**Background**

A consumer brand of farm machines wants a folding four-rotor crop-spraying drone with a 20 L tank, made for it under contract. Its buyers are small farms and spraying services. One person drives it to the field in a pickup, changes the battery after every flight and hoses the machine down each evening.

**Goals**

- Carry 20 L, or 20 kg, of liquid.
- Spray 14 L/min as coarse drops or 4.5 L/min as fine mist, with the drop size changed in flight and no drip after shut-off.
- Each rotor lifts up to 280 N for climbing and gusts.
- Fold and unfold by hand without tools. The machine must know if an arm isn't locked.
- Hold its height over the crop, notice obstacles ahead and behind in dust and dark, and light the ground.
- Know how much liquid is left.

**Constraints**

- 20,000 a year.
- 33 kg ready to fly with its battery and an empty tank.
- At most 820 mm high when standing open. Folded footprint within 1.3 × 1.2 m.
- It takes the brand's 52 V pack: 15.5 Ah, 6.6 kg, body 240 × 137 × 265 mm. The pack is lowered from above onto six blade contacts and has guide ribs 55.4 mm wide on both broad faces.
- Pesticide, liquid fertiliser, dust, sun and daily hosing. Spray equipment to ISO 23117-1.
- Factory cost at most 2,600 USD without battery and charger.
- The contract maker has machining, sheet metal, welding, metal casting, composite lay-up, plastics and rubber moulding, tube work, painting and circuit assembly. It buys forgings, extrusions, motors, bearings, sensors, optics and fasteners from regular suppliers.

---

**What four rotors must lift**

1. **Load cases.** 33 kg plus 20 kg is 53 kg, so each rotor hovers at 53 × 9.81 / 4 = 130 N. The structure is sized for the 280 N peak.

2. **Rotors of 1,270 mm, driven directly.** Hover power falls as rotor diameter grows. A 1,000 mm rotor would need about 27 % more power from a pack that I can't change. Front and rear axes stand 1,358 mm apart at the arms and lean toward each other, which leaves about 80 mm between the circles. The bought motor gives 14 N m at peak and 8 N m steadily; 280 N takes 14 N m and hover takes 130 / 280 × 14 = 6.5 N m. No gearbox is needed.

3. **Rotors lean 4° about their arms.** Each leans so that its thrust helps its own reaction torque to turn the aircraft. In hover this adds 130 N × sin 4° × 0.985 m = 8.9 N m of yaw per rotor, more than the 6.5 N m of the motor itself.

4. **Thick nylon blades in two shots.** The blades are glass-filled nylon, up to 11 mm thick for stiffness. Cooling time grows with the square of thickness, so a core is moulded first and skins of about 3.4 mm go over it. Each blade folds on an M8 bolt.

**Two metres of rotors into a pickup**

5. **Arms fold sideways, at two levels.** Arms that fold down lose at once: a 660 mm arm hinged 535 mm above the floor would strike it. Sideways, front and rear arms overlap, so the rear pair stands 75 mm higher. The hinge axes also tilt 7°, which lowers the front motors and raises the rear ones by 660 × sin 132° × sin 7° = 60 mm. The axes of the folded tubes then pass about 120 mm apart, and the tubes snap into soft clips.

6. **Aluminium arm tubes.** Drawn 7075-T6, 42.4 × 1.5 mm. At the mouth of the hinge sleeve, 568 mm from the rotor, 280 N gives 159 N m / 1,904 mm³ = 84 MPa, against a yield of about 460 MPa. Carbon tubes would save about 0.16 kg each, but at 80,000 tubes a year the cost aim decides for aluminium.

7. **An 8 mm pivot and a cam latch.** If the pivot pin carries the whole lift moment of 185 N m, each fork plate, 29.9 mm from the middle, holds it with about 3.1 kN. Over the 7.4 mm to the arm's ear this bends the pin with 23 N m, or about 550 MPa where the M5 thread in its end hollows it, so it is bolt steel hardened to class 10.9, which yields at about 940 MPa. The rear arms load the latch most, because there the thrust stands 11° off the hinge axis. Motor torque and the thrust's side component try to open it with (14 + 280 × sin 11° × 0.66) / 0.049 = 1,000 N. The latch stud is set to 2 kN, so the stop faces stay pressed together. The cam stops 6° past dead centre and a spring catch snaps over the handle. A magnet in the handle faces a switch in the tube, so an open latch is reported as well as an open arm.

**A frame round a tank and a battery**

8. **Two cast side beams, four extruded cross beams.** Extruded side channels would be cheaper to tool, but they can't step up 75 mm to the rear hinges or form the tilted hinge pads. At a hinge foot, 280 N × 0.517 m = 145 N m pulls the lower M6 screw with about 2.4 kN; the softest A2 steel yields at 4.2 kN. The beams are open inward, and the cables lie in them.

9. **The tank hangs through the frame.** Its wide head rests on three load cells, which weigh the liquid; its narrow body drops between the beams. A tank with the head's plan, set wholly above the frame, would break the 820 mm limit. Blow-moulded HDPE gives a one-piece body of about 22 L inside.

10. **The battery drops in behind the tank**, between two rails 56 mm wide inside, onto a floating connector. At full thrust the motors take at least 4 × 14 N m × 251 rad/s / 52 V = 270 A; the connector is rated for 250 A steadily and 400 A for 30 s.

**From liquid to drops**

11. **Two pumps without shaft seals.** Dried fertiliser wears a shaft seal. Here magnets drive the impeller through a closed plastic can. The coupling slips at 0.3 N m, above the motor's 0.2 N m peak.

12. **Spinning discs under the rear motors.** A pressure nozzle ties drop size to flow; a disc sets it by speed. Disc torque is mass flow × speed × radius². At 2.25 L/min and 14,000 rpm that is 0.0375 × 1,466 × 0.044² = 0.11 N m; at 7 L/min and 4,400 rpm it is 0.10 N m. The motor gives 0.12 N m steadily. A valve above each disc shuts the flow; the 120 mm of hose and tube below it can still drip.

**Dust, dark and the hose**

13. **Sensing and light.** One scanning radar stands on the nose and one hangs from the crossbar between the rear legs. Cameras look forward, and lamps sit on the front legs.

14. **Sealing the electronics.** Speed controllers sit under the arms in gasketed cases with finned floors. The flight, radio and spray boards have finned metal covers on gaskets. The signal and power boards lie bare under the nose and tail covers, and the lamp boards under covers without gaskets; all of them need a sealing coat, which isn't in the model yet.

**How it is made**

- Side beams, hinges, motor bases, rotor caps and finned covers: die-cast A380. They need draft, even walls and ribs; only bores, threads and mating faces are machined.
- Cross beams, motor mounts and rails: sawn 6063 extrusions; the cross beams have their screw ports in the section.
- Skids: bent 25 × 1.5 mm tube.
- Latch pins and studs: headed and hardened bolt steel.
- Guards, controller cases, stalks, leg clamps and blades: moulded glass-filled nylon. Guards and stalks are split so that each half leaves its mould.
- Pump wet parts: PPS. Discs: acetal. Nose and tail covers: PC-ABS. Radar domes: ASA.
- Bought: motors, bearings, magnets, valves, flow meter, load cells, radar modules, cameras, connector and battery.

**Assembly and service**

1. Screw the side beams to the cross beams, with forks, clips and rails.
2. Add the skids, crossbar, rear radar and lamps.
3. Build each arm with its motor and pin it into its fork.
4. Fit the tail and nose electronics and draw the signal cables through the hinges. Of the arms, only the rear pair carries hoses.
5. Fit the latches, set their studs to 2 kN, close them a few times and set them again. Then fit the controllers with their power leads, the atomizers with the arm hoses, and the guards.
6. Lower the tank with its load cells onto the cross beams, then add the pumps and their hoses.
7. Close the covers, fit the blades and drop in the battery.

The strainer comes out through the drain once its plug is removed. A blade comes off with its clamp. A controller's case opens with four screws from below, but its power lead is soldered on and has to be drawn out through the arm.

**Check against the brief**

- 20 L: met, about 22 L inside. 20 kg: open until weight and balance are settled.
- 33 kg: missed. I estimate 36.5 kg, to be weighed. Cast parts and aluminium tubes are the price of the cost aim. Hover then takes 139 N and 6.9 N m per rotor on average. The liquid sits 75 mm ahead of the rotors' middle, so the front pair needs about 7.2 of its 8 N m if the rest balances, which has to be worked out. The aircraft must lose 3.5 kg before release, more than its castings alone can give. Carbon arm tubes would give about 0.6 kg; how much the side beams, cross beams and covers can give under their loads, and at what cost, has to be worked out. The model doesn't have this saving yet.
- 280 N per rotor: to be tested. The motor reaches it with nothing in hand; tube, pin and screws stay under yield by the sums above, but their fatigue at holes and threads has to be worked out, while castings, bonds and blades need load and fatigue tests.
- Height 820 mm: met, about 810 mm at the tank cap's grips.
- Folded footprint: met, about 1,140 × 1,070 mm with the blades straight, within 1,200 × 1,300 mm.
- 14 and 4.5 L/min: disc torque falls short with fertiliser of 1.3 kg/L, which takes 0.14 N m before air drag, so a stronger disc motor is needed; pump flow, drop size and dripping to be tested.
- Brand's battery: drawn to fit. Its ribs have 0.3 mm each side in the rails before paint and the extrusion's tolerance, so the painted width needs a limit. The brand must confirm that its pack gives 360 A for seconds, which full thrust takes with the motors' losses.
- Folding without tools, open latch reported: met by layout; hand force to be tested. A slack latch isn't reported.
- Remaining liquid, height, obstacles and light: provided for, to be tested.
- Chemicals, dust, sun, hosing and ISO 23117-1: to be tested once the bare boards have their coat.
- 20,000 a year: served by casting, moulding and extrusion; press time for 160,000 blades is still to be planned.
- 2,600 USD: not costed; every part must be priced before release. Aluminium tubes and die castings serve it.

Weak spots: the latch loses tension in its first few closings, so the factory makes those and sets the stud to 2 kN again before delivery. Its switch can't feel a slack stud, so a sensor for the tension must be added. I estimate the blades to be free of flutter to 3,200 rpm, close above the motor's unloaded 3,080 rpm, so that needs an early test. That speed is for 52 V; a full pack gives 58.8 V and 3,470 rpm, so the speed controllers cap the rotors at 2,800 rpm, an eighth under the flutter estimate. 280 N takes 2,400 rpm, but more in thin air or a climb.

design.py (build123d, millimetres) builds the pieces and their assembly, and ends with product, the parts list, where each made piece names the folder of its shop programs. Its other words: bodies: what moves as one, the first standing still; joins: how the copies of a body hold; joints: a tree, each at 0 in the pose drawn; stops: copies that meet at the end of a range; order: each copy with the way it comes from, and how far; show: about six seconds of the product at work; limbs: a latch, tab or flap that bends as part of its piece; carries: the load of its use; yearly: how many are made in a year; spec: the ratings, loads, sizes and flows of such a product; drives: what moves each axis; tools: tool points with their payload; balances: it walks, flies, swims or balances; harnesses: wires and cables with their ends, holds and runs, cut to length. Part 1 of 5:

FILE: design.py
"""Folding 20 L crop-spraying quadcopter. x to the right, nose toward -y, floor at z = 0."""

from collections import defaultdict, namedtuple
from contextlib import contextmanager
from functools import cache
from math import copysign, cos, radians, sin, sqrt, tan

from build123d import *


# ---------------------------------------------------------------- sizes

# Rotors and arms
ROTOR_X, ROTOR_Y = 714, 679                 # 1970 across the diagonal
ARM_Z = {-1: 535, 1: 610}                   # front, rear
ARM_SWEEP, ARM_LENGTH = 42, 660             # from the x axis; hinge to rotor
ROTOR_ROLL, HINGE_ROLL = 4, 7               # about the arm: the front motors dip under the rear arms as they fold
FOLD = 90 + ARM_SWEEP
THRUST = 280                                # N, of one rotor at 14 N m and 2400 rpm; hover takes 130 N at 1650 rpm
TUBE_D, TUBE_WALL = 42.4, 1.5
TUBE_FROM, TUBE_PAST = 31, 22               # from the hinge; past the rotor axis
CORNERS = {"front left": (-1, -1), "front right": (1, -1), "rear left": (-1, 1), "rear right": (1, 1)}

# Hinge and latch: x along the arm, y toward the side it folds to
PIVOT_Y, PIN_D, PIN_PLAY = 12, 8, 0.06
EAR_Z, SPACER_T, FORK_Z = 25.4, 1.6, 32.75  # outer face of the root's ears; outer face of the fork
FORK_GAP = EAR_Z + SPACER_T + 0.05
FORK_BACK, FORK_FACE, FORK_TIP, FORK_MILLED, FORK_CUTTER = -35, -28, 22, -17, 20
FORK_BOLTS, FORK_SCREWS = [(-77, -13), (-77, 13)], [(2, -26), (2, 26)]      # the screws stand in line with the plates and take the flight load
FORK_WINDOW = (-41, -3, -17, 17)            # cable way
EAR_TIP, EAR_MILLED, COLLAR_X, STOP_X, LUG_END, ROOT_END = -13, 14, 25, 32, 62, 92
SLEEVE_D, BOND, RIVET_X = 50, 0.1, 70
LATCH_Y, LATCH_PIN_X, STUD_SLOT, LUG_Z = -37, 22, 4, 21
CAM_R, CAM_THROW, PAST_CENTRE, CAM_Z = 9, 5, 6, 19      # the stud stretches a little more as the cam passes dead centre
CAM_DRAFT = 0.6                                         # the lug's seat slopes with it, so that the cam bears over its whole width
CAM_X = LUG_END + CAM_R + CAM_THROW * cos(radians(PAST_CENTRE)) - 0.05      # drawn tight; the stud is then set to 2 kN, twice the flight load
STUD_LENGTH, STUD_PITCHES, STUD_THREAD, STUD_HEX = 60, (0.7, 0.5), 12, (25, 31)
STUD_SHANKS = [4 - 0.65 * pitch for pitch in STUD_PITCHES]
HANDLE_OPEN, STUD_OPEN, KEEPER_OPEN = 55, {-1: 26, 1: 50}, 8
HANDLE_LENGTH, MAGNET_X, LUG_LIP = 76, 63, 0.5          # from the short pin; the lip keeps the shut cam on its lug
KEEPER_FOOT, KEEPER_BARB, KEEPER_RIVET = 23, 36.4, 11   # safety catch: heights over the tube's axis; from its finger to its rivet

# Frame
BEAM_IN, BEAM_OUT, BEAM_DRAFT = 155, 192, 1.5
BEAM_WALL, BEAM_STOUT, FORK_PAD, CROSS_PAD = 3, 6, 7.5, 7                   # walls: plain, near arms and legs, under a fork, under a cross beam
FORK_RIM, FORK_BOSS, FORK_BOSS_D = 3.5, 4, 13                               # a fork's pad overlaps the wall all round; bosses under its screws' heads
BEAM_LOW, BEAM_TOP = 485, 574
BEAM = [(-400, BEAM_LOW, 8), (345, BEAM_LOW, 10), (345, 560, 20), (322, 648, 12), (180, 648, 20), (115, BEAM_TOP, 20),
        (-320, BEAM_TOP, 8), (-339, 535, 3), (-400, 527, 10)]                # side view
CROSS_W, CROSS_H, CROSS_WALL, CROSS_PORT = 22, 40, 1.8, 14
CROSS = {"nose": (-327, 510), "tank": (-176, 548), "middle": (21, 548), "rear": (229, 548)}     # y, z
CROSS_HALF, WEB = BEAM_OUT - CROSS_PAD, BEAM_OUT - BEAM_WALL
BEAM_ENDS, RIB_T = [(-345, -158), (190, 328)], 5.6
# Ribs lead the arms' and legs' moments into the cross beams: y, then height and depth along the rib
RIBS = {-341.2: [(485, 37), (540, 37)], -312.8: [(485, 37), (503, 37), (523, 6)], -190.2: [(485, 22), (515, 37), (574, 37)], -161.8: [(508, 6), (530, 26), (574, 37)],
        214.8: [(485, 12), (530, 37), (590, 37), (648, 14)], 243.2: [(495, 6), (532, 30), (566, 30), (587, 6)], 281: [(485, 37), (530, 6)], 319: [(485, 37), (530, 6)]}
DECK = CROSS["middle"][1] + CROSS_H / 2
CROSS_UPRIGHT, CROSS_LEVEL = (0, 45, 110), (20, 80)     # holes each side of the middle
TIES = {"power front": (-115, 498), "power tank": (-56, 498), "power middle": (90, 498), "power rear": (150, 498),
        "front": (-115, 519), "tank": (-56, 519), "middle": (90, 519), "tail": (285, 545), "hose": (130, 548), "arm": (165, 590)}     # tie bridges: y, z
CLIP_Y, CLIP_W, CLIP_SCREWS = -20, 16, [(y, z) for y in (-17, 17) for z in (538, 559)]

# Landing gear
LEG_D, LEG_WALL, LEG_BEND, SPLAY, RAKE = 25, 1.5, 75, 6.4, 5
SKID_X, SKID_Z, SKID_Y, LEG_SPAN = 230, 14, -18, 318    # span: from the middle to a leg's top
SOCKET_DEPTH, SOCKET_FLANGE, SOCKET_BOLT, SOCKET_SCREW, LEG_SHORT = 52, 5, 40, 34, 4
SOCKET_BORE = LEG_D + 0.25                  # slides over the painted stock tube
BAR_D, BAR_Z, TEE_REACH, TEE_BOLT = 16, 194, 56, 42
HANGER_X, HANGER_D = (-64, 80), 28
BAR_SLEEVE, BAR_SLEEVE_HALF = (20, 1.8), 95                 # doubles the crossbar under the radar's hangers
LAMP_Z, LAMP_W, LAMP_H, LAMP_OFF, LAMP_BOLT, LAMP_LEAD = 300, 46, 91, 19, 28, 38
LAMP_SLEEVE, LAMP_FINS, LAMP_BOSS = (7, 23), 20, 4.6        # sleeve through the leg; depth of fins and screw bosses
LAMP_PAD, LAMP_BOARD_Z = 0.5, 0.45                          # the thermal pad, free and squeezed
LAMP_DIODES = [(x, 14 * k) for x in (-7.5, 7.5) for k in range(-2, 3)]
LAMP_SCREWS = [(x, y) for x in (-17, 17) for y in (-21, 21)]

# Motor pod: origin on the tube's axis under the rotor, x outward
MOUNT_X, MOUNT_TOP, MOUNT_FLANGE, MOUNT_SIDE, KEEL, KEEL_Z = (-56, 24), 33, 4.5, 28.5, 7, -37
KEY_X, GUARD_X, STALK_X, PINCH_X, MOUNT_SLIT = -48, -18, 8, (-48, -33), 2
MOTOR_SCREWS = [(x, y) for x in (-16, 16) for y in (-31, 31)]
GUARD_WALL, GUARD_MOUTH, HALF_SEAM = 2, (-12.5, 39.5, 18.5), 0.1
BASE_D, TOWER_D, STATOR_Z, STATOR_D, STACK = 84, 40, 46, 100, 28
BEARING_D, SHAFT_D, BEARING_W, BEARING_Z = 32, 15, 9, (38, 65)       # 6002-2RS C3
BEARING_SEAT, SHAFT_SEAT = BEARING_D - 0.01, SHAFT_D + 0.01           # K7, m5
TOWER_TOP = BEARING_Z[1] + BEARING_W
PHASE_HOLE = (0, 33)
BELL_D, SPIGOT_D, BELL_Z, FAN_D, GATE_FLAT, CAP_TOP, HUB_D = 108, 105, (43, 79), 128, 63.8, 86, 16
AIR_SLOTS, AIR_SLOT_W, AIR_SLOT_FIRST = 12, 16, 15      # above the magnet ring
BLADE_BOLT, PAD_TOP, WASHER_T, ROOT_T, CLAMP_T, POST_Y = 34, 90, 2.5, 10, 3, 17
WAVE_T, WAVE_FITTED = 0.3, 1                # the spring that gives a blade its friction
CLAMP_Z = PAD_TOP + 2 * WASHER_T + ROOT_T + WAVE_FITTED
CLAMP = [(-50, -12, 11), (0, -26, 20), (50, -12, 11), (50, 12, 11), (0, 26, 20), (-50, 12, 11)]
BLADE_ANGLE, BLADE_FOLD, BLADES_SHUT = 45, 110, 88      # from the x axis, as it stands; swing on the bolt; side by side
# From the bolt: station, trailing edge, leading edge, pitch, thickness, edge, camber, rise. Thickness
BLADE = [(22, -15, 15, 0, 9, 8, 0, 0), (55, -25, 19, 9, 10, 3.5, 1, 0), (105, -46, 26, 16, 11, 1, 3, 0), (165, -53, 28, 15, 11, 0.8, 3.5, 0.3),
         (260, -47, 26, 12.5, 9.4, 0.8, 3, 1), (380, -37, 21, 10, 7, 0.8, 2.5, 2.2), (490, -29, 15, 8, 4.4, 0.8, 1.5, 3.6),
         (560, -25, 8, 7, 2.8, 0.8, 1, 4.6), (601, -23, -9, 6, 1.6, 0.8, 0.2, 8)]
# The blade is too thick for one shot, so it is moulded over a core of the same nylon
CORE_SHARE, CORE_ROOT_T, CORE_GATE = 0.38, 4, (3, 2.5)      # of the blade's thickness; at the bolt
CORE_PLAN = [(-12.5, -12.5, 12), (22, -12.5, 30), (55, -20, 60), (165, -33, 200), (380, -12, 300), (496, 0, 3), (496, 8, 3), (380, 17.5, 300), (165, 25.5, 300),
             (105, 23, 100), (22, 12.5, 30), (-12.5, 12.5, 12)]
CORE_PIPS = [*((row, share) for row in BLADE[2:6] for share in (0.12, 0.48)), (BLADE[6], 0.25)]     # centre it in the mould: section, share of the chord
CORE_KEYS = range(70, 450, 70)              # holes through which the two skins join
ESC_X, ESC_HALF, ESC_ROOF, ESC_SEAM, ESC_FLOOR, ESC_FINS = (-192, -66), 36, -22, -42, -48.5, -59
ESC_MID, ESC_INLET, STATUS_X, ESC_RIM = sum(ESC_X) / 2, -160, -164, ESC_SEAM + 0.8       # a 1 mm gasket lies between seam and rim
INLET_D, INLET_WAYS, INLET_Z = 24, {"power": (-4, 9), "data": (6, 3.4)}, (ESC_ROOF - 4, -18)     # an XT90 passes; y and size of the grommet's holes; its ends
PHASE_WAY, PHASES_D = (ESC_X[1], 16, -34), 11
ESC_SCREWS = [(x, y) for x in (ESC_X[0] + 5, ESC_X[1] - 5) for y in (5 - ESC_HALF, ESC_HALF - 5)]
COLLAR_SCREWS = [(x, y) for x in (-178, -112) for y in (-27, 27)]

# Atomizer
STALK = [(-8, -28), (42, -28), (20, -236, 6), (-27, -236, 6)]
STALK_HALF, STALK_WALL = 18, 2.2
HEAD_AT, HEAD_TILT = (-8, 0, -233), 15
VALVE_AT, VALVE_OUTLET = (8, 0, -140), ((14, 0, -18), (33, 0, -50))
FEED = ((35, 0, -40), (11, 0, -76))         # the feed tube's ends, in the head
DISC_D, DISC_Z, SPINNER_SCREW = 88, -89, -22

# Tank and pumps
TANK_WALL, TANK_SHOULDER, TANK_TOP, TANK_FLOOR, TANK_Y = 2.5, 613, 752, 328, -75
NECK_AT, NECK_TILT, NECK_D, NECK_PITCH = (110, TANK_Y, 750), 7, 105, 3
NECK_STUB, NECK_FLANGE, CAP_MOUTH, CAP_THREAD, NECK_H = 14, 19.5, 20, 26, 38       # heights on the neck
SPOUT_D, SPOUT_Z, PUMP_Z, PORT_D, FINE_PITCH = 30, 305, 296, 24, 1.5
LOAD_CELLS = [(0, CROSS["tank"][0]), (-CROSS_UPRIGHT[2], CROSS["middle"][0]), (CROSS_UPRIGHT[2], CROSS["middle"][0])]
SADDLE = (70, 19, 4.2)                      # spreads a load cell's push over the tank's shoulder
PUMP_LUG, PUMP_BOLT_R = (95, 34), 25.5
VOLUTE_Z, PUMP_SEAM, PUMP_WALL_Z, PUMP_END = 66.5, 80, 109, 151     # outward from the middle
OUTLET_OFF, OUTLET_END = 9, 38
TANK_BACK, FLUTE_X, FLUTE_DEEP = -4, 48, 12     # two flutes stiffen the flat rear wall
LEVEL_AT = (0, TANK_BACK, 385)

# Radars
DOME_D, DOME_H, DRUM_D, DRUM_DEPTH, RADAR_PLATE, RADAR_BOLT_R = 112, 128, 69, 35, 4, 43
FRONT_RADAR, SEAT_H, RADAR_SOCKET = (0, -400, 653), 18, 24
REAR_RADAR_X, REAR_RADAR_DROP = 71, 74

# Nose
NOSE_WALL, NOSE_FRONT, NOSE_BACK, SEAM_Z = 2.2, -550, -340, 579
HOOD_TOP = FRONT_RADAR[2] - RADAR_PLATE - SEAT_H
VISION_AT, VISION_HALF, VISION_EYE, VISION_SCREW, VISION_DEEP = (0, -516, 611), 96, 84, 38, 17
CHIN_AT, ANTENNA_X, ANTENNA_LENGTH = (0, NOSE_FRONT + 4, 416), 106, 158
HOOD_EAR, COVER_EAR_Z = (170, -281), 427
TIE_MOUNT, TIE_MOUNT_H = Vector(CROSS_UPRIGHT[2], CROSS["nose"][0], CROSS["nose"][1] + CROSS_H / 2), 10
BULKHEAD_T, GROMMET_AT = 2, (TIE_MOUNT.X, 555)
SHELF_Z, SIGNAL_Y, SIGNAL_Z = 471.5, -432, 480.5
MODULE_X, MODULE_Y, MODULE_SIZE = (-53, 0, 53), -8, (48, 66)
MODULE_SCREWS = [(x, y) for x in (-19.5, 19.5) for y in (-28.5, 28.5)]

# Tail and battery
TAIL_HALF, TAIL_Y, TAIL_SEAM, TAIL_TOP, PYLON_Y, PYLON_Z = 135, (219, 350), 608, 634, 326, 416
TAIL_SCREWS = [(x, y) for x in (-TAIL_HALF - 4, TAIL_HALF + 4) for y in (TAIL_Y[0] + 9, TAIL_Y[1] - 14)]
POWER_AT, BLADES_Y, CONNECTOR_TOP, CONNECTOR_BLADES = (0, 270, 580), 243, 638, (-28, -20, -12, 12, 20, 28)
GUIDE_X, CONNECTOR_FOOT = 33.5, 3.5
BATTERY_HALF, BATTERY_Y, BATTERY_Z, RAIL_Z = 120, (56.3, 193.7), (450, 715), (505, 610)
RAIL_W, RAIL_H, RAIL_WALL = 60, 24, 2

# Boards: width, length, screw holes
BOARD_T, BOARD_R = 1.6, 6
BOARDS = {"controller": (108, 66, [(x, y) for x in (-47, 47) for y in (-27, 27)]),
          "power": (150, 82, [(x, y) for x in (-46, 46) for y in (-35, 35)]),
          "signal": (270, 150, [(x, y) for x in (-CROSS_LEVEL[1], CROSS_LEVEL[1]) for y in (-62, 0, 62)]),
          "module": (40, 46, [(x, y) for x in (-15, 15) for y in (-18, 18)]),
          "lamp": (40, 82, LAMP_SCREWS)}

# ---------------------------------------------------------------- features used all over

CUT, KEEP = Mode.SUBTRACT, Mode.INTERSECT
BOTH = (1, -1)


def rod(a, b, d, d_end=None):
    """A cylinder or cone from a to b."""
    way = Vector(b) - Vector(a)
    seat = Plane(a, z_dir=way)
    return Solid.make_cone(d / 2, d_end / 2, way.length, seat) if d_end and d_end != d else Solid.make_cylinder(d / 2, way.length, seat)


def peg(x, y, z0, z1, d, draft=0):
    """An upright boss or core pin, d across at z0, which narrows toward z1 by its draft."""
    return rod((x, y, z0), (x, y, z1), d, d - 2 * abs(z1 - z0) * tan(radians(draft)))


def block(x0, x1, y0, y1, z0, z1):
    return Solid.make_box(abs(x1 - x0), abs(y1 - y0), abs(z1 - z0), Plane((min(x0, x1), min(y0, y1), min(z0, z1))))


def oblong(x0, x1, y0, y1, r=0):
    (x0, x1), (y0, y1) = sorted((x0, x1)), sorted((y0, y1))
    return [(x0, y0, r), (x1, y0, r), (x1, y1, r), (x0, y1, r)]


def ring_of(r, count, first=0):
    return [(r * cos(radians(first + 360 * k / count)), r * sin(radians(first + 360 * k / count))) for k in range(count)]


def sketch(corners, z=0, inset=0):
    """A closed outline through corners (x, y) or (x, y, radius), moved inward by inset."""
    points = [Vector(c[0], c[1], z) for c in corners]
    hand = copysign(1, sum(a.cross(b).Z for a, b in zip(points, points[1:] + points[:1])))
    marks = []
    for k, (p, c) in enumerate(zip(points, corners)):
        back, on = (points[k - 1] - p).normalized(), (points[(k + 1) % len(points)] - p).normalized()
        half, middle, convex = radians(back.get_angle(on)) / 2, (back + on).normalized(), copysign(1, on.cross(back).Z * hand)
        p += middle * (convex * inset / sin(half))
        r = max(c[2] - convex * inset, 0.3) if c[2:] and c[2] else 0
        marks.append([p + back * (r / tan(half)), p + middle * (r / sin(half) - r), p + on * (r / tan(half))] if r else [p])
    edges = []
    for mark, following in zip(marks, marks[1:] + marks[:1]):
        edges += [Edge.make_three_point_arc(*mark)] if mark[1:] else []
        edges += [Edge.make_line(mark[-1], following[0])] if (mark[-1] - following[0]).length > 1e-4 else []
    return Wire(edges)


def pad(corners, z0, z1, draft=0, inset=0, on=Plane.XY):
    """An outline extruded from z0 to z1; it narrows toward z1 by its draft."""
    if not draft:
        return on * Solid.extrude(Face(sketch(corners, z0, inset)), (0, 0, z1 - z0))
    return on * Solid.make_loft([sketch(corners, z0, inset), sketch(corners, z1, inset + abs(z1 - z0) * tan(radians(draft)))], True)


def turned(corners):
    """A half section (r, z) or (r, z, radius) revolved about z."""
    return Solid.revolve(Plane.XZ * Face(sketch(corners)), 360, Axis.Z)


def hexagon(flats, z0, z1):
    return pad(ring_of(flats / sqrt(3), 6), z0, z1)


def paired(facets, axis=0):
    """Facets with their mirror images across that axis."""
    flip = lambda v: tuple(-c if k == axis else c for k, c in enumerate(v))
    return facets + [(flip(p), flip(n)) for p, n in facets if n[axis]]


def faceted(facets, r, wall=0):
    """The body behind facets (point, outward normal), all edges rounded to r; with wall, the room inside it."""
    core = block(-900, 900, -900, 900, -900, 900)
    for point, normal in facets:
        core = core.split(Plane(Vector(point) - Vector(normal).normalized() * r, z_dir=normal), Keep.BOTTOM)
    return core.offset_3d([], r - wall, kind=Kind.ARC)


def twins(shape):
    return [shape, shape.mirror(Plane.YZ)]


Bore = namedtuple("Bore", "at along d depth kind", defaults=["drilled"])      # kind: drilled, reamed, tapped (through) or blind (tapped)
PITCH = {2.5: 0.45, 3: 0.5, 4: 0.7, 5: 0.8, 6: 1, 8: 1.25}                    # ISO coarse threads


def drill(bores):
    """Cuts holes; a blind thread ends in its tap drill's hole."""
    for b in bores:
        seat = Plane(b.at, z_dir=b.along)
        if b.kind == "blind":
            core, deep = (b.d - PITCH[b.d]) / 2, b.depth + 3 * PITCH[b.d]
            add(seat * turned([(0, -1), (b.d / 2, -1), (b.d / 2, b.depth), (core, b.depth), (core, deep), (0, deep + 0.6 * core)]), mode=CUT)
        else:
            add(seat * peg(0, 0, -1, b.depth, b.d), mode=CUT)


def pins(bores):
    """The same holes as bodies, for those that a mould forms."""
    return [Plane(b.at, z_dir=b.along) * peg(0, 0, -1, b.depth, b.d) for b in bores]


def flipped(bores):
    """The holes of a mirrored piece."""
    return [b._replace(at=(-Vector(b.at).X, *tuple(b.at)[1:]), along=(-Vector(b.along).X, *tuple(b.along)[1:])) for b in bores]


def tub(corners, z0, z1, r, draft=1.5, wall=0, on=Plane.XY):
    """A drafted body from its rim at z0 to its crown at z1, whose edge is rounded; with wall, the room inside it."""
    way = copysign(1, z1 - z0)
    body = pad(corners, z0, z1 - way * wall, draft, wall)
    return on * body.fillet(max(r - wall, 0.6), body.faces().sort_by(Axis.Z)[-1 if way > 0 else 0].edges())


def spot(place, *point):
    return (place * Pos(*point)).position


def heading(place, *way):
    return (spot(place, *way) - place.position).normalized()


def facing(at, way):
    return Plane(at, z_dir=way).location


X, Y, Z = Vector(1, 0, 0), Vector(0, 1, 0), Vector(0, 0, 1)
SIDE = Plane.XZ         # sketches in x and z; its own z runs toward -y


# ---------------------------------------------------------------- where the units stand

def arm_line(sx, sy):
    along = (sx * cos(radians(ARM_SWEEP)), sy * sin(radians(ARM_SWEEP)), 0)
    return Plane((sx * ROTOR_X, sy * ROTOR_Y, ARM_Z[sy]), along, Z).location


def pod_at(sx, sy):
    return arm_line(sx, sy) * Rot(sx * sy * ROTOR_ROLL, 0, 0)


def root_at(sx, sy):
    """Fork, root and latch are the same at all corners: at two of them they lie upside down."""
    return arm_line(sx, sy) * Pos(-ARM_LENGTH, 0, 0) * Rot(90 + 90 * sx * sy - sx * HINGE_ROLL, 0, 0)


def fork_at(sx, sy):
    return root_at(sx, sy) * Pos(0, PIVOT_Y, 0) * Rot(0, 0, ARM_SWEEP)


def clip_centre(sy):
    """Where a folded arm of the right side passes the clip."""
    folded = root_at(1, sy) * Pos(0, PIVOT_Y, 0) * Rot(0, 0, FOLD) * Pos(0, -PIVOT_Y, 0)
    along = heading(folded, 1, 0, 0)
    return folded.position - along * ((folded.position.Y - CLIP_Y) / along.Y)


LEG_RISE = (BEAM_LOW - SKID_Z) / cos(radians(SPLAY))
UNDER_BEAM = Plane((BEAM_IN, 0, BEAM_LOW), Y, (-sin(radians(BEAM_DRAFT)), 0, cos(radians(BEAM_DRAFT))))


def skid_at(sx):
    return Pos(sx * SKID_X, SKID_Y, SKID_Z) * Rot(0, -sx * SPLAY, 0)


def leg_at(sx, sy, z=BEAM_LOW):
    """On a leg's axis at that height; z runs up the leg."""
    top = skid_at(sx) * Pos(0, sy * LEG_SPAN, LEG_RISE) * Rot(sy * RAKE, 0, 0)
    return top * Pos(0, 0, (z - BEAM_LOW) / heading(top, 0, 0, 1).Z)


def tee_at(sx):
    """z along the crossbar, inward; the leg lies in the xz plane."""
    leg = leg_at(sx, 1, BAR_Z)
    up = heading(leg, 0, 0, 1)
    return Plane(leg.position, (0, up.Y, up.Z), (-sx, 0, 0)).location


BAR_END = tee_at(1).position
TEE_LEG = heading(tee_at(1).inverse() * leg_at(1, 1, BAR_Z), 0, 0, 1)
BAR_AT = Pos(-BAR_END.X, 0, 0) * tee_at(1)
HEAD = Pos(*HEAD_AT) * Rot(0, -HEAD_TILT, 0)
NECK = Pos(*NECK_AT) * Rot(0, NECK_TILT, 0)
SEAM = Plane((0, NOSE_FRONT + 28, SEAM_Z), X, (0, -0.015, 1))      # between nose cover and hood


# ---------------------------------------------------------------- frame

def socket_screws(sy):
    """Up through a right leg socket's flange and the side beam's lower rim."""
    top = leg_at(1, sy).position
    return [Bore(UNDER_BEAM.from_local_coords((top.Y + y, BEAM_IN - top.X + 2, 0)), UNDER_BEAM.z_dir, 5.5, 8) for y in (-SOCKET_SCREW, SOCKET_SCREW)]


def side_beam_bores():
    bores = [Bore(spot(fork_at(1, sy), FORK_BACK, y, z), heading(fork_at(1, sy), -1, 0, 0), 6.6, FORK_PAD + boss + 2.5)
             for sy in BOTH for places, boss in ((FORK_BOLTS, 0), (FORK_SCREWS, FORK_BOSS)) for y, z in places]
    return bores + CROSS_SCREWS + socket_screws(1) + socket_screws(-1) + [Bore((*HOOD_EAR, BEAM_TOP), -Z, 4, 8, "tapped")]


CROSS_SCREWS = [Bore((BEAM_OUT, y, z + s * CROSS_PORT), -X, 6.6, CROSS_PAD + 2) for y, z in CROSS.values() for s in BOTH]
CLIP_BORES = [Bore((BEAM_OUT, CLIP_Y + y, z), -X, 4.5, 4) for y, z in CLIP_SCREWS]


def side_beam_windows():
    windows = [pad([(*tuple(spot(fork_at(1, sy), FORK_BACK, y, z))[1:], r) for y, z, r in oblong(*FORK_WINDOW, 10)], 180, 205, 3, -1.5, Plane.YZ) for sy in BOTH]
    slots = [pad(oblong(y - 3, y + 3, z + dz - 1.5, z + dz + 1.5, 1), CROSS_HALF, BEAM_OUT + 2, 2, on=Plane.YZ) for y, z in TIES.values() for dz in (-5, 5)]
    bosses = [spot(fork_at(1, sy), FORK_BACK - (FORK_PAD + FORK_BOSS) / 2, y, z) for sy in BOTH for y, z in FORK_SCREWS]
    cores = [Plane.YZ * peg(at.Y, at.Z, at.X - 8, at.X + 8, 5, 1.5) for at in bosses]       # drilled out afterwards
    return windows + slots + cores + pins(CLIP_BORES)


@cache
def make_side_beam_right(cast=False):
    """A ribbed channel, open inward, that carries the cables; the forks sit on two tilted pads."""
    seat = [(-89, -25, 9), (-34, -25, 9), (-20, -33, 9), (31, -33, 9), (31, 33, 9), (-20, 33, 9), (-34, 25, 9), (-89, 25, 9)]
    with BuildPart() as beam:
        add(tub(BEAM, BEAM_IN, BEAM_OUT, 4, BEAM_DRAFT, on=Plane.YZ))
        room = tub(BEAM, BEAM_IN, BEAM_OUT, 4, BEAM_DRAFT, BEAM_WALL, Plane.YZ)
        room -= [pad(oblong(*ends, 480, 650), WEB, BEAM_OUT - BEAM_STOUT, 30, on=Plane.YZ) for ends in BEAM_ENDS]
        room -= [pad(oblong(y - 13, y + 13, z - 21, z + 21), WEB, CROSS_HALF, 3, on=Plane.YZ) for y, z in CROSS.values()]
        for sy in BOTH:
            fork, leg = fork_at(1, sy), leg_at(1, sy).position.Y
            outline = [(*tuple(spot(fork, FORK_BACK, y, z))[1:], r) for y, z, r in seat]
            add(pad(outline, BEAM_OUT - 2, 210, 3, on=Plane.YZ) - fork * block(FORK_BACK - 0.02, 50, -200, 200, -99, 99))
            room += pad(outline, BEAM_OUT - 8, 210, 3, FORK_RIM, Plane.YZ) - fork * block(FORK_BACK - FORK_PAD, 50, -200, 200, -99, 99)
            under_heads = fork * block(FORK_BACK - FORK_PAD - FORK_BOSS, 50, -200, 200, -99, 99)
            for head in (spot(fork, FORK_BACK - FORK_PAD - FORK_BOSS, y, z) for y, z in FORK_SCREWS):
                room += Plane.YZ * peg(head.Y, head.Z, head.X - 4, head.X + 1, FORK_BOSS_D - 1.6, 3) - under_heads
                room -= Plane.YZ * peg(head.Y, head.Z, head.X - 1, BEAM_OUT + 2, FORK_BOSS_D, -3) & under_heads
            room -= UNDER_BEAM * block(leg - 50, leg + 50, -40, 5, 0, BEAM_STOUT) & pad(oblong(leg - 43, leg + 43, 480, 500), 196, BEAM_IN - 1, 1.5, on=Plane.YZ)
        y, z = CROSS["nose"]
        room += pad(oblong(y - CROSS_W / 2 - 1, y + CROSS_W / 2 + 1, z - CROSS_H / 2 - 0.3, z), CROSS_HALF, BEAM_IN - 1, -BEAM_DRAFT, on=Plane.YZ)
        for y, depths in RIBS.items():
            profile = [(200, depths[0][0]), *((BEAM_OUT - depth, z) for z, depth in depths), (200, depths[-1][0] + 1)]
            room -= pad(profile, -400, 400, on=SIDE) & pad(oblong(y - RIB_T / 2, y + RIB_T / 2, 480, 650), 196, BEAM_IN - 1, 1, on=Plane.YZ)
        room -= pad(oblong(HOOD_EAR[1] - 6, HOOD_EAR[1] + 6, BEAM_TOP - 7, BEAM_TOP), WEB + 1, BEAM_IN - 1, 1, on=Plane.YZ)
        add(room, mode=CUT)
        add(side_beam_windows(), mode=CUT)
        drill([] if cast else side_beam_bores())
    return beam.part


def make_side_beam_left(cast=False):
    return mirror(make_side_beam_right(cast), Plane.YZ)


def cross_section():
    """A box with two screw ports, and two webs against the pull of the level bolts, in y and z."""
    with BuildSketch() as section:
        RectangleRounded(CROSS_W, CROSS_H, 2)
        RectangleRounded(CROSS_W - 2 * CROSS_WALL, CROSS_H - 2 * CROSS_WALL, 1, mode=CUT)
        with Locations((0, 3.6), (0, -3.6)):
            Rectangle(CROSS_W, 1.2)
        with Locations((0, CROSS_PORT), (0, -CROSS_PORT)):
            RectangleRounded(11, 11, 3)
            Circle(2.5, mode=CUT)
    return section.sketch.face()


CROSS_BORES = [*(Bore((s * CROSS_HALF, 0, z), -s * X, 6, 17, "tapped") for s in BOTH for z in (-CROSS_PORT, CROSS_PORT)),
               *(Bore((x, 0, CROSS_H / 2), -Z, 5.5, CROSS_H + 3) for x in sorted({s * x for s in BOTH for x in CROSS_UPRIGHT})),
               *(Bore((s * x, CROSS_W / 2, 0), -Y, 4.5, CROSS_W + 3) for s in BOTH for x in CROSS_LEVEL)]


def make_cross_beam():
    with BuildPart() as beam:
        extrude(Plane.YZ * cross_section(), CROSS_HALF, both=True)
        drill(CROSS_BORES)
    return beam.part


CLIP_HOLES = [Bore((BEAM_OUT + 4, y, z), -X, 4.5, 6) for y, z in CLIP_SCREWS]


def make_arm_clip():
    """Two jaws on one spine: the upper takes the folded rear arm, the lower the front arm."""
    r, upper, lower = TUBE_D / 2 + 0.9, clip_centre(1), clip_centre(-1)
    spine = [(BEAM_OUT - 1, 491), (lower.X - 18, 491), (lower.X - 18, 530), (203, 548, 6), (203, 582, 8), (upper.X - 8, upper.Z - 27), (upper.X - 27, upper.Z), (203, 608), (BEAM_OUT - 1, 590)]
    pocket = [(196.5, 494, 1), (211, 494, 1), (207.5, 511, 8), (214, 534, 1), (200, 546, 1), (200, 584, 1), (224, 602, 1), (212, 617, 1), (196.5, 591, 1)]
    jaw = [(12, -r - 5, 2), (3, -r - 11, 4), (-r - 10, -r - 11, r + 9), (-r - 10, r + 11, r + 9), (3, r + 11, 4), (12, r + 5, 2)]
    with BuildPart() as clip:
        for s in BOTH:
            add([pad(spine, 0, s * CLIP_W / 2, 1, on=SIDE), pad(oblong(BEAM_OUT - 1, BEAM_OUT + 4.15, 493, 567), 0, s * 24, 0.6, on=SIDE)])
            add([Pos(c.X, 0, c.Z) * pad(jaw, 0, s * CLIP_W / 2, 1, on=SIDE) for c in (upper, lower)])
        split(bisect_by=Plane.YZ.offset(BEAM_OUT))
        for s in BOTH:
            half = s * CLIP_W / 2
            groove = SIDE * turned([(r + 3.2, s * 1.5), (r + 7.8, s * 1.5), (r + 8, half), (r + 3, half)]) & pad(oblong(-50, 0, -50, 50), half, 0, 2, on=SIDE)
            mouth = pad([(4, 3 - r), (20, -r - 2), (20, r + 2), (4, r - 3)], half, 0, 1, on=SIDE)
            add([Pos(c.X + 0.9, 0, c.Z) * cut for c in (upper, lower) for cut in (SIDE * peg(0, 0, half, 0, 2 * r + 0.28, 1), mouth, groove)], mode=CUT)
            add(pad(pocket, half, s * 1.5, 1, on=SIDE), mode=CUT)
        drill(CLIP_HOLES)
    return clip.part


# ---------------------------------------------------------------- arm hinge and latch

LATCH_IN_FORK = spot(Rot(0, 0, -ARM_SWEEP), LATCH_PIN_X, LATCH_Y - PIVOT_Y, 0)
FORK_BORES = [Bore((0, 0, 34), -Z, PIN_D, 72, "reamed"), Bore(LATCH_IN_FORK + Z * 22, -Z, PIN_D + 0.1, 48, "reamed")]
FORK_HOLES = [Bore((FORK_FACE, y, z), -X, 6.6, 9) for y, z in FORK_BOLTS]
FORK_THREADS = [Bore((FORK_BACK, y, z), X, 6, 11.5, "blind") for y, z in FORK_SCREWS]


def fork_window():
    return pad(oblong(*FORK_WINDOW, 10), FORK_FACE + 0.5, FORK_BACK - 1, 3, on=Plane.YZ)


def make_hinge_fork(cast=False):
    """Origin on the pivot, x away from the side beam. Two plates take the pivot; two hollow lugs take the latch and are the open stop."""
    stop = [tuple(spot(Rot(0, 0, -ARM_SWEEP), STOP_X, y - PIVOT_Y, 0))[:2] for y in (LATCH_Y - 9, LATCH_Y + 9)]
    lug = [(-45, -72), (*stop[0], 2), (*stop[1], 2), (-12, -43, 4), (-45, -41.5)]
    plate = [(FORK_FACE - 1, -46), (FORK_TIP, -16, 18), (FORK_TIP, 21, 20), (FORK_FACE - 1, 27)]
    with BuildPart() as fork:
        add(pad([(30, -34, 4), (30, 34, 4), (-50, 34, 8), (-66, 23, 8), (-85, 23, 7), (-85, -23, 7), (-66, -23, 8), (-50, -34, 8)], FORK_BACK, FORK_FACE, 2, on=Plane.YZ))
        for s in BOTH:
            slab = lambda x0, z0, z1, lean: pad([(x0, s * z0), (30, s * (z0 + lean)), (30, s * (z1 - lean)), (x0, s * z1)], -99, 99, on=SIDE)
            add(pad(plate, 0, s * 40) & slab(FORK_FACE - 1, FORK_GAP - 1, FORK_Z + 0.25, 0.7))
            add(pad(lug, 0, s * 40) & slab(FORK_FACE - 1, STUD_SLOT - 0.2, LUG_Z + 0.3, 1.2))
            add(pad(lug, 0, s * 40, inset=4) & slab(FORK_BACK - 1, STUD_SLOT + 4, LUG_Z - 3.5, 2), mode=CUT)
        add([pad(oblong(y - 6.5, y + 6.5, z - 6, z + 6, 4), FORK_FACE - 1, FORK_MILLED - 0.5, 1.5, on=Plane.YZ) for y, z in FORK_SCREWS])
        add([fork_window(), *(rod(b.at, Vector(b.at) + X * b.depth, 4.6, 4) for b in FORK_THREADS)], mode=CUT)
        if not cast:
            add(pad(oblong(FORK_WINDOW[0], 50, -FORK_GAP, FORK_GAP, FORK_CUTTER / 2), FORK_MILLED, 40, on=Plane.YZ), mode=CUT)
            drill(FORK_BORES + FORK_HOLES + FORK_THREADS)
    return fork.part


ROOT_BORES = [Bore((0, PIVOT_Y, 27), -Z, PIN_D, 58, "reamed"), *(Bore((RIVET_X, 0, s * SLEEVE_D / 2), -s * Z, 4.1, 8) for s in BOTH)]


def make_arm_root(cast=False):
    """A sleeve for the tube, two ears for the pivot, and a slotted lug that the latch presses onto the fork's stop."""
    cam_seat = pad([(0, LATCH_Y - 4), (1, LATCH_Y - 5), (1, 0), (0, 0)], -25, 25)
    with BuildPart() as root:
        add(rod((STOP_X, 0, 0), (ROOT_END, 0, 0), SLEEVE_D, SLEEVE_D - 2))
        add(pad(oblong(-25.5, 26, -26.4, 26.4, 7), STOP_X, COLLAR_X, 1.5, on=Plane.YZ))
        for s in BOTH:
            taper = pad([(COLLAR_X + 1, s * 19.3), (EAR_TIP - 1, s * 19.8), (EAR_TIP - 1, s * (EAR_Z + 0.25)), (COLLAR_X + 1, s * (EAR_Z + 0.7))], -99, 99, on=SIDE)
            add(pad([(COLLAR_X + 1, -16), (COLLAR_X + 1, 25.7), (EAR_TIP, 25, 12), (EAR_TIP, 2, 12)], 0, s * 40) & taper)
            lug = oblong(LATCH_Y - 6.5, -11, s * (STUD_SLOT - 0.3), s * (LUG_Z + 0.3), 1.5)
            seat = Pos(LUG_END, 0, s * STUD_SLOT) * Rot(0, s * CAM_DRAFT, 0) * cam_seat
            add([tub(lug, STOP_X, LUG_END + LUG_LIP, 1, 1, on=Plane.YZ) - seat, pad(oblong(-6, 6, s * 22, s * 26, 1.2), STOP_X, RIVET_X + 7, 1, on=Plane.YZ)])
            add(pad(oblong(18, 26, s * 18, s * 26.4, 1), STOP_X, COLLAR_X, 1.5, on=Plane.YZ))
        for s in BOTH:
            add(pad([(LATCH_Y - 3, s * 7.5, 1), (-25, s * 7.5, 1), (-18.5, s * 17.5, 1), (LATCH_Y - 3, s * 17.5, 1)], COLLAR_X - 1, LUG_END - 6, 1.5, -0.2, Plane.YZ), mode=CUT)
        add(Plane.YZ * turned([(0, COLLAR_X - 1), (19.2, COLLAR_X - 1), (18.5, STOP_X), (0, STOP_X)]), mode=CUT)
        if cast:
            add(rod((ROOT_END, 0, 0), (STOP_X, 0, 0), TUBE_D - 0.6, TUBE_D - 2.4), mode=CUT)
        else:
            bore = (TUBE_D + BOND) / 2
            add(Plane.YZ * turned([(0, TUBE_FROM), (bore, TUBE_FROM), (bore, ROOT_END - 0.6), (bore + 0.6, ROOT_END), (0, ROOT_END)]), mode=CUT)
            add([block(EAR_TIP - 1, EAR_MILLED, -30, 30, s * EAR_Z, s * 30) for s in BOTH], mode=CUT)
            drill(ROOT_BORES)
    return root.part


PIVOT_LENGTH = 2 * FORK_Z + 0.1
PIVOT_SECTION = [(0, -PIVOT_LENGTH), (3.6, -PIVOT_LENGTH), ((PIN_D - PIN_PLAY) / 2, 0.6 - PIVOT_LENGTH), ((PIN_D - PIN_PLAY) / 2, 0), (6.5, 0), (6.5, 1.8), (5.5, 2.8), (0, 2.8)]
PIVOT_THREAD = Bore((0, 0, -PIVOT_LENGTH), Z, 5, 11, "blind")


def make_pivot_pin():
    with BuildPart() as pin:
        add(turned(PIVOT_SECTION))
        drill([PIVOT_THREAD])
    return pin.part


STUD_SEAT = Bore((-PIN_D / 2, 0, 0), X, 4, PIN_D + 2, "tapped")


def latch_pin(half):
    with BuildPart() as pin:
        Cylinder(PIN_D / 2, 2 * half)
        chamfer(pin.edges().filter_by(GeomType.CIRCLE), 0.3)
        drill([STUD_SEAT])
    return pin.part


def make_long_latch_pin():
    return latch_pin(LUG_Z)


def make_short_latch_pin():
    return latch_pin(CAM_Z - 1)


def make_latch_stud():
    """M4 coarse at one end and fine at the other: a turn of its hexagon sets the latch 0.2 mm tighter. Thread lock keeps it there."""
    with BuildPart() as stud:
        add([peg(0, 0, 0, STUD_HEX[0], STUD_SHANKS[0]), hexagon(5.5, *STUD_HEX), peg(0, 0, STUD_HEX[1], STUD_LENGTH, STUD_SHANKS[1])])
        add([peg(0, 0, 0, STUD_THREAD, 4), peg(0, 0, STUD_LENGTH - STUD_THREAD, STUD_LENGTH, 4)])
    return stud.part


HANDLE_BORE = Bore((0, 0, CAM_Z), -Z, PIN_D + 0.1, 2 * CAM_Z + 4, "reamed")
MAGNET_SEAT = Bore((MAGNET_X, 12.5, 0), -Y, 3.1, 3.2)


def handle_slot():
    """Room for the stud; its floor stops the open handle."""
    taper = pad([(-30, -3.2), (15, -2.3), (15, 2.3), (-30, 3.2)], -12, 12, on=SIDE)
    return taper & Rot(0, 0, HANDLE_OPEN) * block(-40, 40, -2.05, 60, -9, 9)


def make_latch_handle(cast=False):
    """An eccentric cam on its pin, shut past dead centre with its toe on the arm tube and its magnet over the arm sensor."""
    centre = spot(Rot(0, 0, PAST_CENTRE), -CAM_THROW, 0, 0)
    toe, tip, belly = -LATCH_Y - TUBE_D / 2, HANDLE_LENGTH, MAGNET_SEAT.at[1]
    blade = [(-3, -9.5), (30, -5, 30), (tip, 1, 0.6), (tip, 4.5), (tip - 1.7, toe, 1), (tip - 6, toe, 1), (tip - 6.5, belly, 0.6), (MAGNET_X - 4, belly, 3), (MAGNET_X - 11, 4.5, 6), (29, 1.5, 24), (3, -1)]
    pocket = [(MAGNET_X - 8, 1.2, 0.8), (tip - 3.5, 3.4, 1), (tip - 4.5, belly - 2.5, 1), (MAGNET_X - 2.5, belly - 2.5, 1)]
    with BuildPart() as handle:
        for s in BOTH:
            add([peg(centre.X, centre.Y, 0, s * CAM_Z, 2 * CAM_R, CAM_DRAFT), peg(0, 0, 0, s * CAM_Z, PIN_D + 6, CAM_DRAFT), pad(blade, 0, s * CAM_Z, 1)])
        add(pad([(-15, -CAM_Z), (8, -CAM_Z), (36, -10), (80, -7), (80, 7), (36, 10), (8, CAM_Z), (-15, CAM_Z)], -30, 30, on=SIDE), mode=KEEP)
        add(handle_slot(), mode=CUT)
        add([peg(0, 0, s * CAM_Z, 0, PIN_D - 0.8, 1.5) for s in BOTH], mode=CUT)
        add([cut for s in BOTH for cut in (pad(pocket, s * 10, s * 2.5, 3), peg(1.75 * centre.X, 1.75 * centre.Y, s * CAM_Z, s * 7, 4.2, 2))], mode=CUT)
        drill([] if cast else [HANDLE_BORE, MAGNET_SEAT])
    return handle.part


KEEPER_AT = Plane((CAM_X + HANDLE_LENGTH + 0.3, 0, 0), X, -Y).location       # on the tube's axis under the finger; z outward
KEEPER_SOLE, RIVET_SEAT = 20.3, SLEEVE_D / 2 + 0.4
KEEPER_FACE = [(0.3, KEEPER_SOLE), (0, KEEPER_BARB)]
SENSOR_HOLE = Bore((CAM_X + MAGNET_X, -TUBE_D / 2, 0), Y, 8, 5)


def keeper_hollows():
    return [rod(X * -5, X * 25, TUBE_D), peg(KEEPER_RIVET, 0, RIVET_SEAT + 1, KEEPER_SOLE, 4.1, -0.6)]


def make_latch_keeper():
    """The safety catch: a saddle riveted to the tube, with a spring finger whose barb snaps over the shut handle. A thumb pushes it aside."""
    finger = [*KEEPER_FACE, (-1.5, KEEPER_BARB), (-0.1, KEEPER_BARB + 4), (0, KEEPER_BARB + 7), (1.1, KEEPER_BARB + 7), (1.7, KEEPER_SOLE)]
    with BuildPart() as keeper:
        add(pad(finger, -6, 6, on=SIDE) & pad(oblong(-5, 5, -6, 6), KEEPER_SOLE, KEEPER_BARB + 7, 1))
        add([pad(oblong(0.9, KEEPER_RIVET + 6.5, -7.5, 7.5, 1.2), KEEPER_SOLE, KEEPER_FOOT, 2), peg(KEEPER_RIVET, 0, KEEPER_FOOT - 1, RIVET_SEAT, 9.6, 2)])
        add(keeper_hollows(), mode=CUT)
    return keeper.part


def tube_bores(sx, sy):
    """Holes for rivets and arm sensor, clocked to the root; key holes for the motor mount; the speed controller's dowel hole and cable way."""
    root = pod_at(sx, sy).inverse() * root_at(sx, sy)
    bores = [Bore(spot(root, RIVET_X, 0, s * TUBE_D / 2), heading(root, 0, 0, -s), 4.1, 5) for s in BOTH]
    bores += [Bore((KEY_X, s * TUBE_D / 2, 0), -s * Y, 4.1, 5) for s in BOTH]
    bores += [Bore(at, heading(root, Y), d, 5) for at, d in ((spot(root * KEEPER_AT, KEEPER_RIVET, 0, TUBE_D / 2), 4.1), (spot(root, SENSOR_HOLE.at), SENSOR_HOLE.d))]
    return bores + [Bore((ESC_MID, 0, TUBE_D / 2), -Z, 4.1, 5), Bore((ESC_INLET, 0, -TUBE_D / 2), Z, INLET_D + 1, 14)]


def arm_tube(sx, sy):
    with BuildPart() as tube:
        with BuildSketch(Plane.YZ.offset(TUBE_FROM - ARM_LENGTH)):
            Circle(TUBE_D / 2)
            Circle(TUBE_D / 2 - TUBE_WALL, mode=CUT)
        extrude(amount=ARM_LENGTH - TUBE_FROM + TUBE_PAST)
        drill(tube_bores(sx, sy))
    return tube.part


def make_arm_tube_front_left():
    return arm_tube(*CORNERS["front left"])


def make_arm_tube_front_right():
    return arm_tube(*CORNERS["front right"])


def make_arm_tube_rear_left():
    return arm_tube(*CORNERS["rear left"])


def make_arm_tube_rear_right():
    return arm_tube(*CORNERS["rear right"])


# ---------------------------------------------------------------- landing gear

def socket_bores(sy):
    leg = leg_at(1, sy).inverse()
    flange = [Bore(spot(leg, b.at - b.along * SOCKET_FLANGE), heading(leg, b.along), b.d, 9) for b in socket_screws(sy)]
    return [Bore((0, 0, -SOCKET_DEPTH), Z, LEG_D, SOCKET_DEPTH + 12), Bore((17, 0, -SOCKET_BOLT), -X, 4.1, 36), *flange]


def socket_top(sy):
    """The side beam's underside, seen from the socket."""
    return Plane(leg_at(1, sy).inverse() * UNDER_BEAM.location)


def leg_socket(sy, cast):
    top = socket_top(sy)
    with BuildPart() as socket:
        add(peg(0, 0, 8, -SOCKET_DEPTH, 33, 1))
        add(pad(oblong(-21, 17.5, -SOCKET_SCREW - 8, SOCKET_SCREW + 8, 8), 12, -16, 1.5) & top * block(-900, 900, -900, 900, -SOCKET_FLANGE, 20))
        add(pad(oblong(-20, 0, -2.6, 2.6), 6, -SOCKET_DEPTH, 1) & pad([(-24, 9), (-24, -16), (-13, -35), (0, -35), (0, 9)], -9, 9, on=SIDE))
        split(bisect_by=top, keep=Keep.BOTTOM)
        add(peg(0, 0, 6, -SOCKET_DEPTH - 1, LEG_D - 0.6, 1), mode=CUT)
        drill([] if cast else [*socket_bores(sy), Bore((0, 0, -SOCKET_DEPTH), Z, SOCKET_BORE, SOCKET_DEPTH + 12)])
    return socket.part


def make_leg_socket_a(cast=False):
    """Right front and left rear."""
    return leg_socket(-1, cast)


def make_leg_socket_b(cast=False):
    return leg_socket(1, cast)


def skid_bores():
    """The holes are symmetric about the skid's plane, so that one skid serves either side."""
    bores = []
    for sy in BOTH:
        leg = lambda z: skid_at(1).inverse() * leg_at(1, sy, z)
        bores.append(Bore(spot(leg(BEAM_LOW), 13, 0, -SOCKET_BOLT), -X, 4.1, 29))
    front, tee = skid_at(1).inverse() * leg_at(1, -1, LAMP_Z), skid_at(1).inverse() * leg_at(1, 1, BAR_Z)
    sleeves = [Bore(spot(front, 0, 13, s * LAMP_BOLT), heading(front, 0, -1, 0), LAMP_SLEEVE[0] + 0.2, 8) for s in BOTH]
    return bores + [Bore(spot(at, 0, 13, z), heading(at, 0, -1, 0), 4.5, 29) for at, z in ((front, LAMP_BOLT), (front, -LAMP_BOLT), (tee, 0))] + sleeves


def skid_corners():
    ends = [spot(skid_at(1).inverse() * leg_at(1, sy), 0, 0, -LEG_SHORT) for sy in (-1, 1)]
    foot = LEG_SPAN + LEG_RISE * tan(radians(RAKE))
    return [ends[0], Vector(0, -foot, 0), Vector(0, foot, 0), ends[1]]


def make_skid():
    with BuildPart() as skid:
        with BuildLine() as path:
            FilletPolyline(*skid_corners(), radius=LEG_BEND)
        with BuildSketch(Plane(skid_corners()[0], z_dir=skid_corners()[1] - skid_corners()[0])):
            Circle(LEG_D / 2)
            Circle(LEG_D / 2 - LEG_WALL, mode=CUT)
        sweep(path=path.wire())
        drill(skid_bores())
    return skid.part


def sleeve(outside, bore, length):
    with BuildPart() as part:
        with BuildSketch():
            Circle(outside / 2)
            Circle(bore / 2, mode=CUT)
        extrude(amount=length)
    return part.part


FOOT_LENGTH = 70


def make_skid_foot():
    return sleeve(2 * SKID_Z, LEG_D, FOOT_LENGTH)


TEE_HOLES = [Bore((0, 15.5, 0), -Y, 4.5, 32), Bore((0, 11, TEE_BOLT), -Y, 4.5, 23)]
BAR_SHORT = 17      # from a leg's axis to the crossbar's end


@cache
def make_tee_clamp_a():
    """Half a clamp round a leg and the crossbar's end."""
    leg = Plane((0, 0, 0), -Y, TEE_LEG)
    with BuildPart() as tee:
        add([leg * turned([(0, -30), (15.5, -27.5), (15.5, 27.5), (0, 30)]), Rot(0, 0, -90) * turned([(0, 0), (11, 0), (11, TEE_REACH), (0, TEE_REACH + 2)])])
        add(pad([(-26, 8), (27, 14), (9, 38), (-9, 38)], 0, -1.6, 3, on=SIDE))
        add([leg * peg(0, 0, -31, 31, LEG_D), Rot(0, 0, -90) * peg(0, 0, 0, TEE_REACH + 3, BAR_D)], mode=CUT)
        split(bisect_by=SIDE.offset(-HALF_SEAM), keep=Keep.BOTTOM)
        drill(TEE_HOLES)
    return tee.part


def make_tee_clamp_b():
    return mirror(make_tee_clamp_a(), SIDE)


HANGER_BOLT = Bore((HANGER_D / 2 - 0.1, 0, 6.5), -X, 4.1, HANGER_D + 3)

SLEEVE_BORES = [Bore((0, 10, -x - HANGER_BOLT.at[2]), -Y, 4.1, 23) for x in HANGER_X]
BAR_BORES = [*(Bore((0, 8, s * (BAR_END.X - TEE_BOLT)), -Y, 4.1, 19) for s in BOTH), *SLEEVE_BORES]


def make_crossbar():
    with BuildPart() as bar:
        add(Pos(0, 0, BAR_SHORT - BAR_END.X) * sleeve(BAR_D, BAR_D - 2 * LEG_WALL, 2 * (BAR_END.X - BAR_SHORT)))
        drill(BAR_BORES)
    return bar.part


def make_crossbar_sleeve():
    d, wall = BAR_SLEEVE
    with BuildPart() as tube:
        add(Pos(0, 0, -BAR_SLEEVE_HALF) * sleeve(d, d - 2 * wall, 2 * BAR_SLEEVE_HALF))
        drill(SLEEVE_BORES)
    return tube.part


RADAR_BOLTS = ring_of(RADAR_BOLT_R, 4, 45)


def hanger(plate, z0, holes, cast):
    """A plate under a sleeve on the crossbar; z along the bar, y up."""
    with BuildPart() as part:
        add([pad(plate, z0, z0 + 4, 1.5), peg(0, 0, z0, 11, HANGER_D, 0.6), peg(0, 0, z0, z0 - 5, HANGER_D, 0.6)])
        add(rod(Z * (z0 - 5), Z * 11, BAR_SLEEVE[0] + 0.7, BAR_SLEEVE[0] + 0.3), mode=CUT)
        add([peg(x, y - REAR_RADAR_DROP, z0, z0 + 4, d + 0.15, 1) for x, y, d in holes], mode=CUT)
        drill([] if cast else [HANGER_BOLT])
    return part.part


def make_radar_hanger(cast=False):
    low = -REAR_RADAR_DROP
    plate = [(-11, 0), (-42, low + 40, 12), (-42, low - 42, 18), (42, low - 42, 18), (42, low + 40, 12), (11, 0)]
    return hanger(plate, REAR_RADAR_X + RADAR_PLATE - HANGER_X[1], [(0, 0, DRUM_D + 0.4), *((x, y, 4.5) for x, y in RADAR_BOLTS)], cast)


def make_radar_steady(cast=False):
    return hanger([(-11, 0), (-13, -REAR_RADAR_DROP - 13, 12), (13, -REAR_RADAR_DROP - 13, 12), (11, 0)], -2, [(0, 0, 14.2)], cast)


LAMP_OUTLINE = oblong(-LAMP_W / 2, LAMP_W / 2, -LAMP_H / 2, LAMP_H / 2, 9)
LAMP_THREADS = [Bore((0, s * LAMP_BOLT, 0), -Z, 4, 9, "tapped") for s in BOTH]
LAMP_HOLES = [Bore((x, y, -LAMP_BOSS), Z, 3.2, 6) for x, y in LAMP_SCREWS]


def make_lamp_base(cast=False):
    """The board's pad lies on z = 0; two saddles sit on the leg, and the fins stand in the rotors' wash."""
    with BuildPart() as base:
        add([pad(LAMP_OUTLINE, 0, -3, 3), *(pad(oblong(-LAMP_W / 2 - 4, LAMP_W / 2 + 4, y - 2.5, y + 2.5, 2), 0, -3, 3) for y in (-LAMP_BOLT, LAMP_BOLT))])
        add([pad(oblong(-13, 13, y - 3.4, y + 3.4, 1), -2, -15, 2) for y in (-LAMP_BOLT, LAMP_BOLT)])
        add([pad(oblong(-half, half, y - 1.1, y + 1.1), -2, -LAMP_FINS, 1.2) for half, rows in ((22, range(-15, 16, 5)), (21, (-40, -35, 35, 40))) for y in rows])
        add([peg(0, LAMP_LEAD, -2, -5, 12.5, 3), *(peg(x, y, -2, -LAMP_BOSS, 7, 3) for x, y in LAMP_SCREWS)])
        add([rod((0, -50, -LAMP_OFF), (0, 50, -LAMP_OFF), LEG_D), peg(0, LAMP_LEAD, 0, -3.2, 9, 5)], mode=CUT)
        drill([] if cast else LAMP_HOLES + LAMP_THREADS)
    return base.part


LENS_Z = 7


def lamp_windows():
    """One for each lens, and a notch for the lead."""
    return [peg(x, y, LENS_Z + 1, LENS_Z + 5, 6.6, 1) for x, y in LAMP_DIODES] + [pad(oblong(-2.2, 2.2, LAMP_H / 2 - 4, LAMP_H / 2 + 2), -1, 5.6, 2)]


def make_lamp_cover():
    board_top = LAMP_BOARD_Z + BOARD_T
    with BuildPart() as cover:
        add(tub(LAMP_OUTLINE, 0, LENS_Z + 3.5, 3))
        add(tub(LAMP_OUTLINE, 0, LENS_Z + 3.5, 3, wall=2), mode=CUT)
        add([peg(x, y, board_top, LENS_Z + 2, 6, -1) for x, y in LAMP_SCREWS])
        add([pad(oblong(x, x * 1.28, y - 2.6, y + 2.6), LENS_Z + 2, board_top, 1) for x, y in LAMP_SCREWS])
        add([peg(x, y, board_top, LENS_Z + 2, 2.3, 0.6) for x, y in LAMP_SCREWS] + lamp_windows(), mode=CUT)
    return cover.part


def make_lamp_lens():
    with BuildPart() as lens:
        add(pad(oblong(-13, 13, -35, 35, 3), 0, 1.5, 2))
        add([Pos(x, y, 0) * turned([(0, 1), (3.1, 1), (3, 4.4, 1.8), (0, 4.4)]) for x, y in LAMP_DIODES])
    return lens.part


# ---------------------------------------------------------------- motor pod

def mount_section():
    """A ring with a table for the motor, a pad each side and a keel, in y and z."""
    with BuildSketch() as section:
        Circle(TUBE_D / 2 + 2.6)
        add(Face(sketch(oblong(-36, 36, MOUNT_TOP - MOUNT_FLANGE, MOUNT_TOP, 1))))
        add(Face(sketch(oblong(-KEEL, KEEL, KEEL_Z - 5, -20, 1))))
        add([Face(sketch(oblong(s * 14, s * 17, 10, MOUNT_TOP - 1))) for s in BOTH])
        RectangleRounded(2 * MOUNT_SIDE, 9, 1)
        Circle(TUBE_D / 2 + 0.02, mode=CUT)
    return section.sketch.face()


MOUNT_BORES = [Bore((*PHASE_HOLE, MOUNT_TOP), -Z, 16, 10), *(Bore((x, y, MOUNT_TOP), -Z, 5.5, 7) for x, y in MOTOR_SCREWS),
               *(Bore((KEY_X, s * MOUNT_SIDE, 0), -s * Y, 4, 9.5, "tapped") for s in BOTH),
               *(Bore((x, KEEL, KEEL_Z), -Y, 4, 2 * KEEL + 2, "tapped") for x in (GUARD_X, STALK_X, *PINCH_X)),
               *(Bore((x, -KEEL, KEEL_Z), Y, 4.5, KEEL - 0.6) for x in PINCH_X)]


def make_motor_mount():
    with BuildPart() as mount:
        extrude(Plane.YZ.offset(MOUNT_X[0]) * mount_section(), MOUNT_X[1] - MOUNT_X[0], dir=X)
        add(block(*MOUNT_X, -MOUNT_SLIT / 2, MOUNT_SLIT / 2, KEEL_Z - 6, 0), mode=CUT)
        drill(MOUNT_BORES)
    return mount.part


GUARD = [((0, 52, 0), (0, 1, 0)), ((0, -30, 0), (0, -1, 0)), ((78, 0, 12), (1, 0.05, -0.1)), ((76, 27, 12), (1, 1.15, -0.08)),
         ((-30, 52, 0), (-0.45, 1, 0)), ((-65, 0, 0), (-1, 0.03, 0)), ((0, 0, 40), (0, 0.03, 1)), ((78, 0, 12), (1.15, 0.06, 1)),
         ((76, 27, 12), (1, 1.15, 0.9)), ((-65, 0, 30.5), (-1, 0.05, 1.3)), ((0, 0, -65), (0, 0.03, -1)), ((72, 0, -40), (1, 0.05, -0.85)),
         ((0, 52, -38), (0, 1, -0.8)), ((72, 27, -38), (1, 1.15, -1.2)), ((-65, 0, -48), (-0.45, 0.04, -1))]
GUARD_PAD = [((0, 57, 0), (0, 1, 0)), ((0, 20, 0), (0, -1, 0)), ((34, 57, 0), (1, 1.2, 0)), ((-22, 57, 0), (-1, 0.7, 0)),
             ((0, 57, 12), (0, 0.3, 1)), ((0, 57, -16), (0, 0.3, -1)), ((56, 40, 0), (1, 0.05, 0))]
GUARD_STEP = [((0, 59, 0), (0, 1, 0)), ((0, 30, 0), (0, -1, 0)), ((16, 59, 0), (1, 0.6, 0)), ((-18, 59, 0), (-1, 0.7, 0.15)), ((0, 59, 9), (0, 0.4, 1)), ((0, 59, -12), (0, 0.4, -1))]
GUARD_SCREWS = [Bore((KEY_X, MOUNT_SIDE + 3, 0), -Y, 4.5, 4), Bore((GUARD_X, KEEL + 2.5, KEEL_Z), -Y, 4.5, 3.5)]


def guard_skin(wall):
    return faceted(GUARD, 6, wall) + faceted(GUARD_PAD, 3, wall) + faceted(GUARD_STEP, 3, wall)


def guard_openings():
    """For the motor, the tube, the phase leads, and the stalk or bumper."""
    x0, x1, half = GUARD_MOUTH
    return [peg(0, 0, 30, 45, BASE_D + 2), rod((-70, 0, 0), (-58, 0, 0), TUBE_D + 0.6),
            pad(oblong(-70, -58, -41, -26), 1, -27, 1, on=SIDE), pad(oblong(x0, x1, -70, -58), 1, -half, 1, on=SIDE)]


@cache
def make_guard_a():
    with BuildPart() as guard:
        add(guard_skin(0))
        room = guard_skin(GUARD_WALL)
        for (x, y, z), foot in zip((b.at for b in GUARD_SCREWS), (MOUNT_SIDE, KEEL)):
            room -= rod((x, foot, z), (x, 60, z), 12.4, 14)
            add(rod((x, y, z), (x, 60, z), 8.4, 10), mode=CUT)
        add(room, mode=CUT)
        split(bisect_by=SIDE.offset(-HALF_SEAM), keep=Keep.BOTTOM)
        add(guard_openings() + pins(GUARD_SCREWS), mode=CUT)
    return guard.part
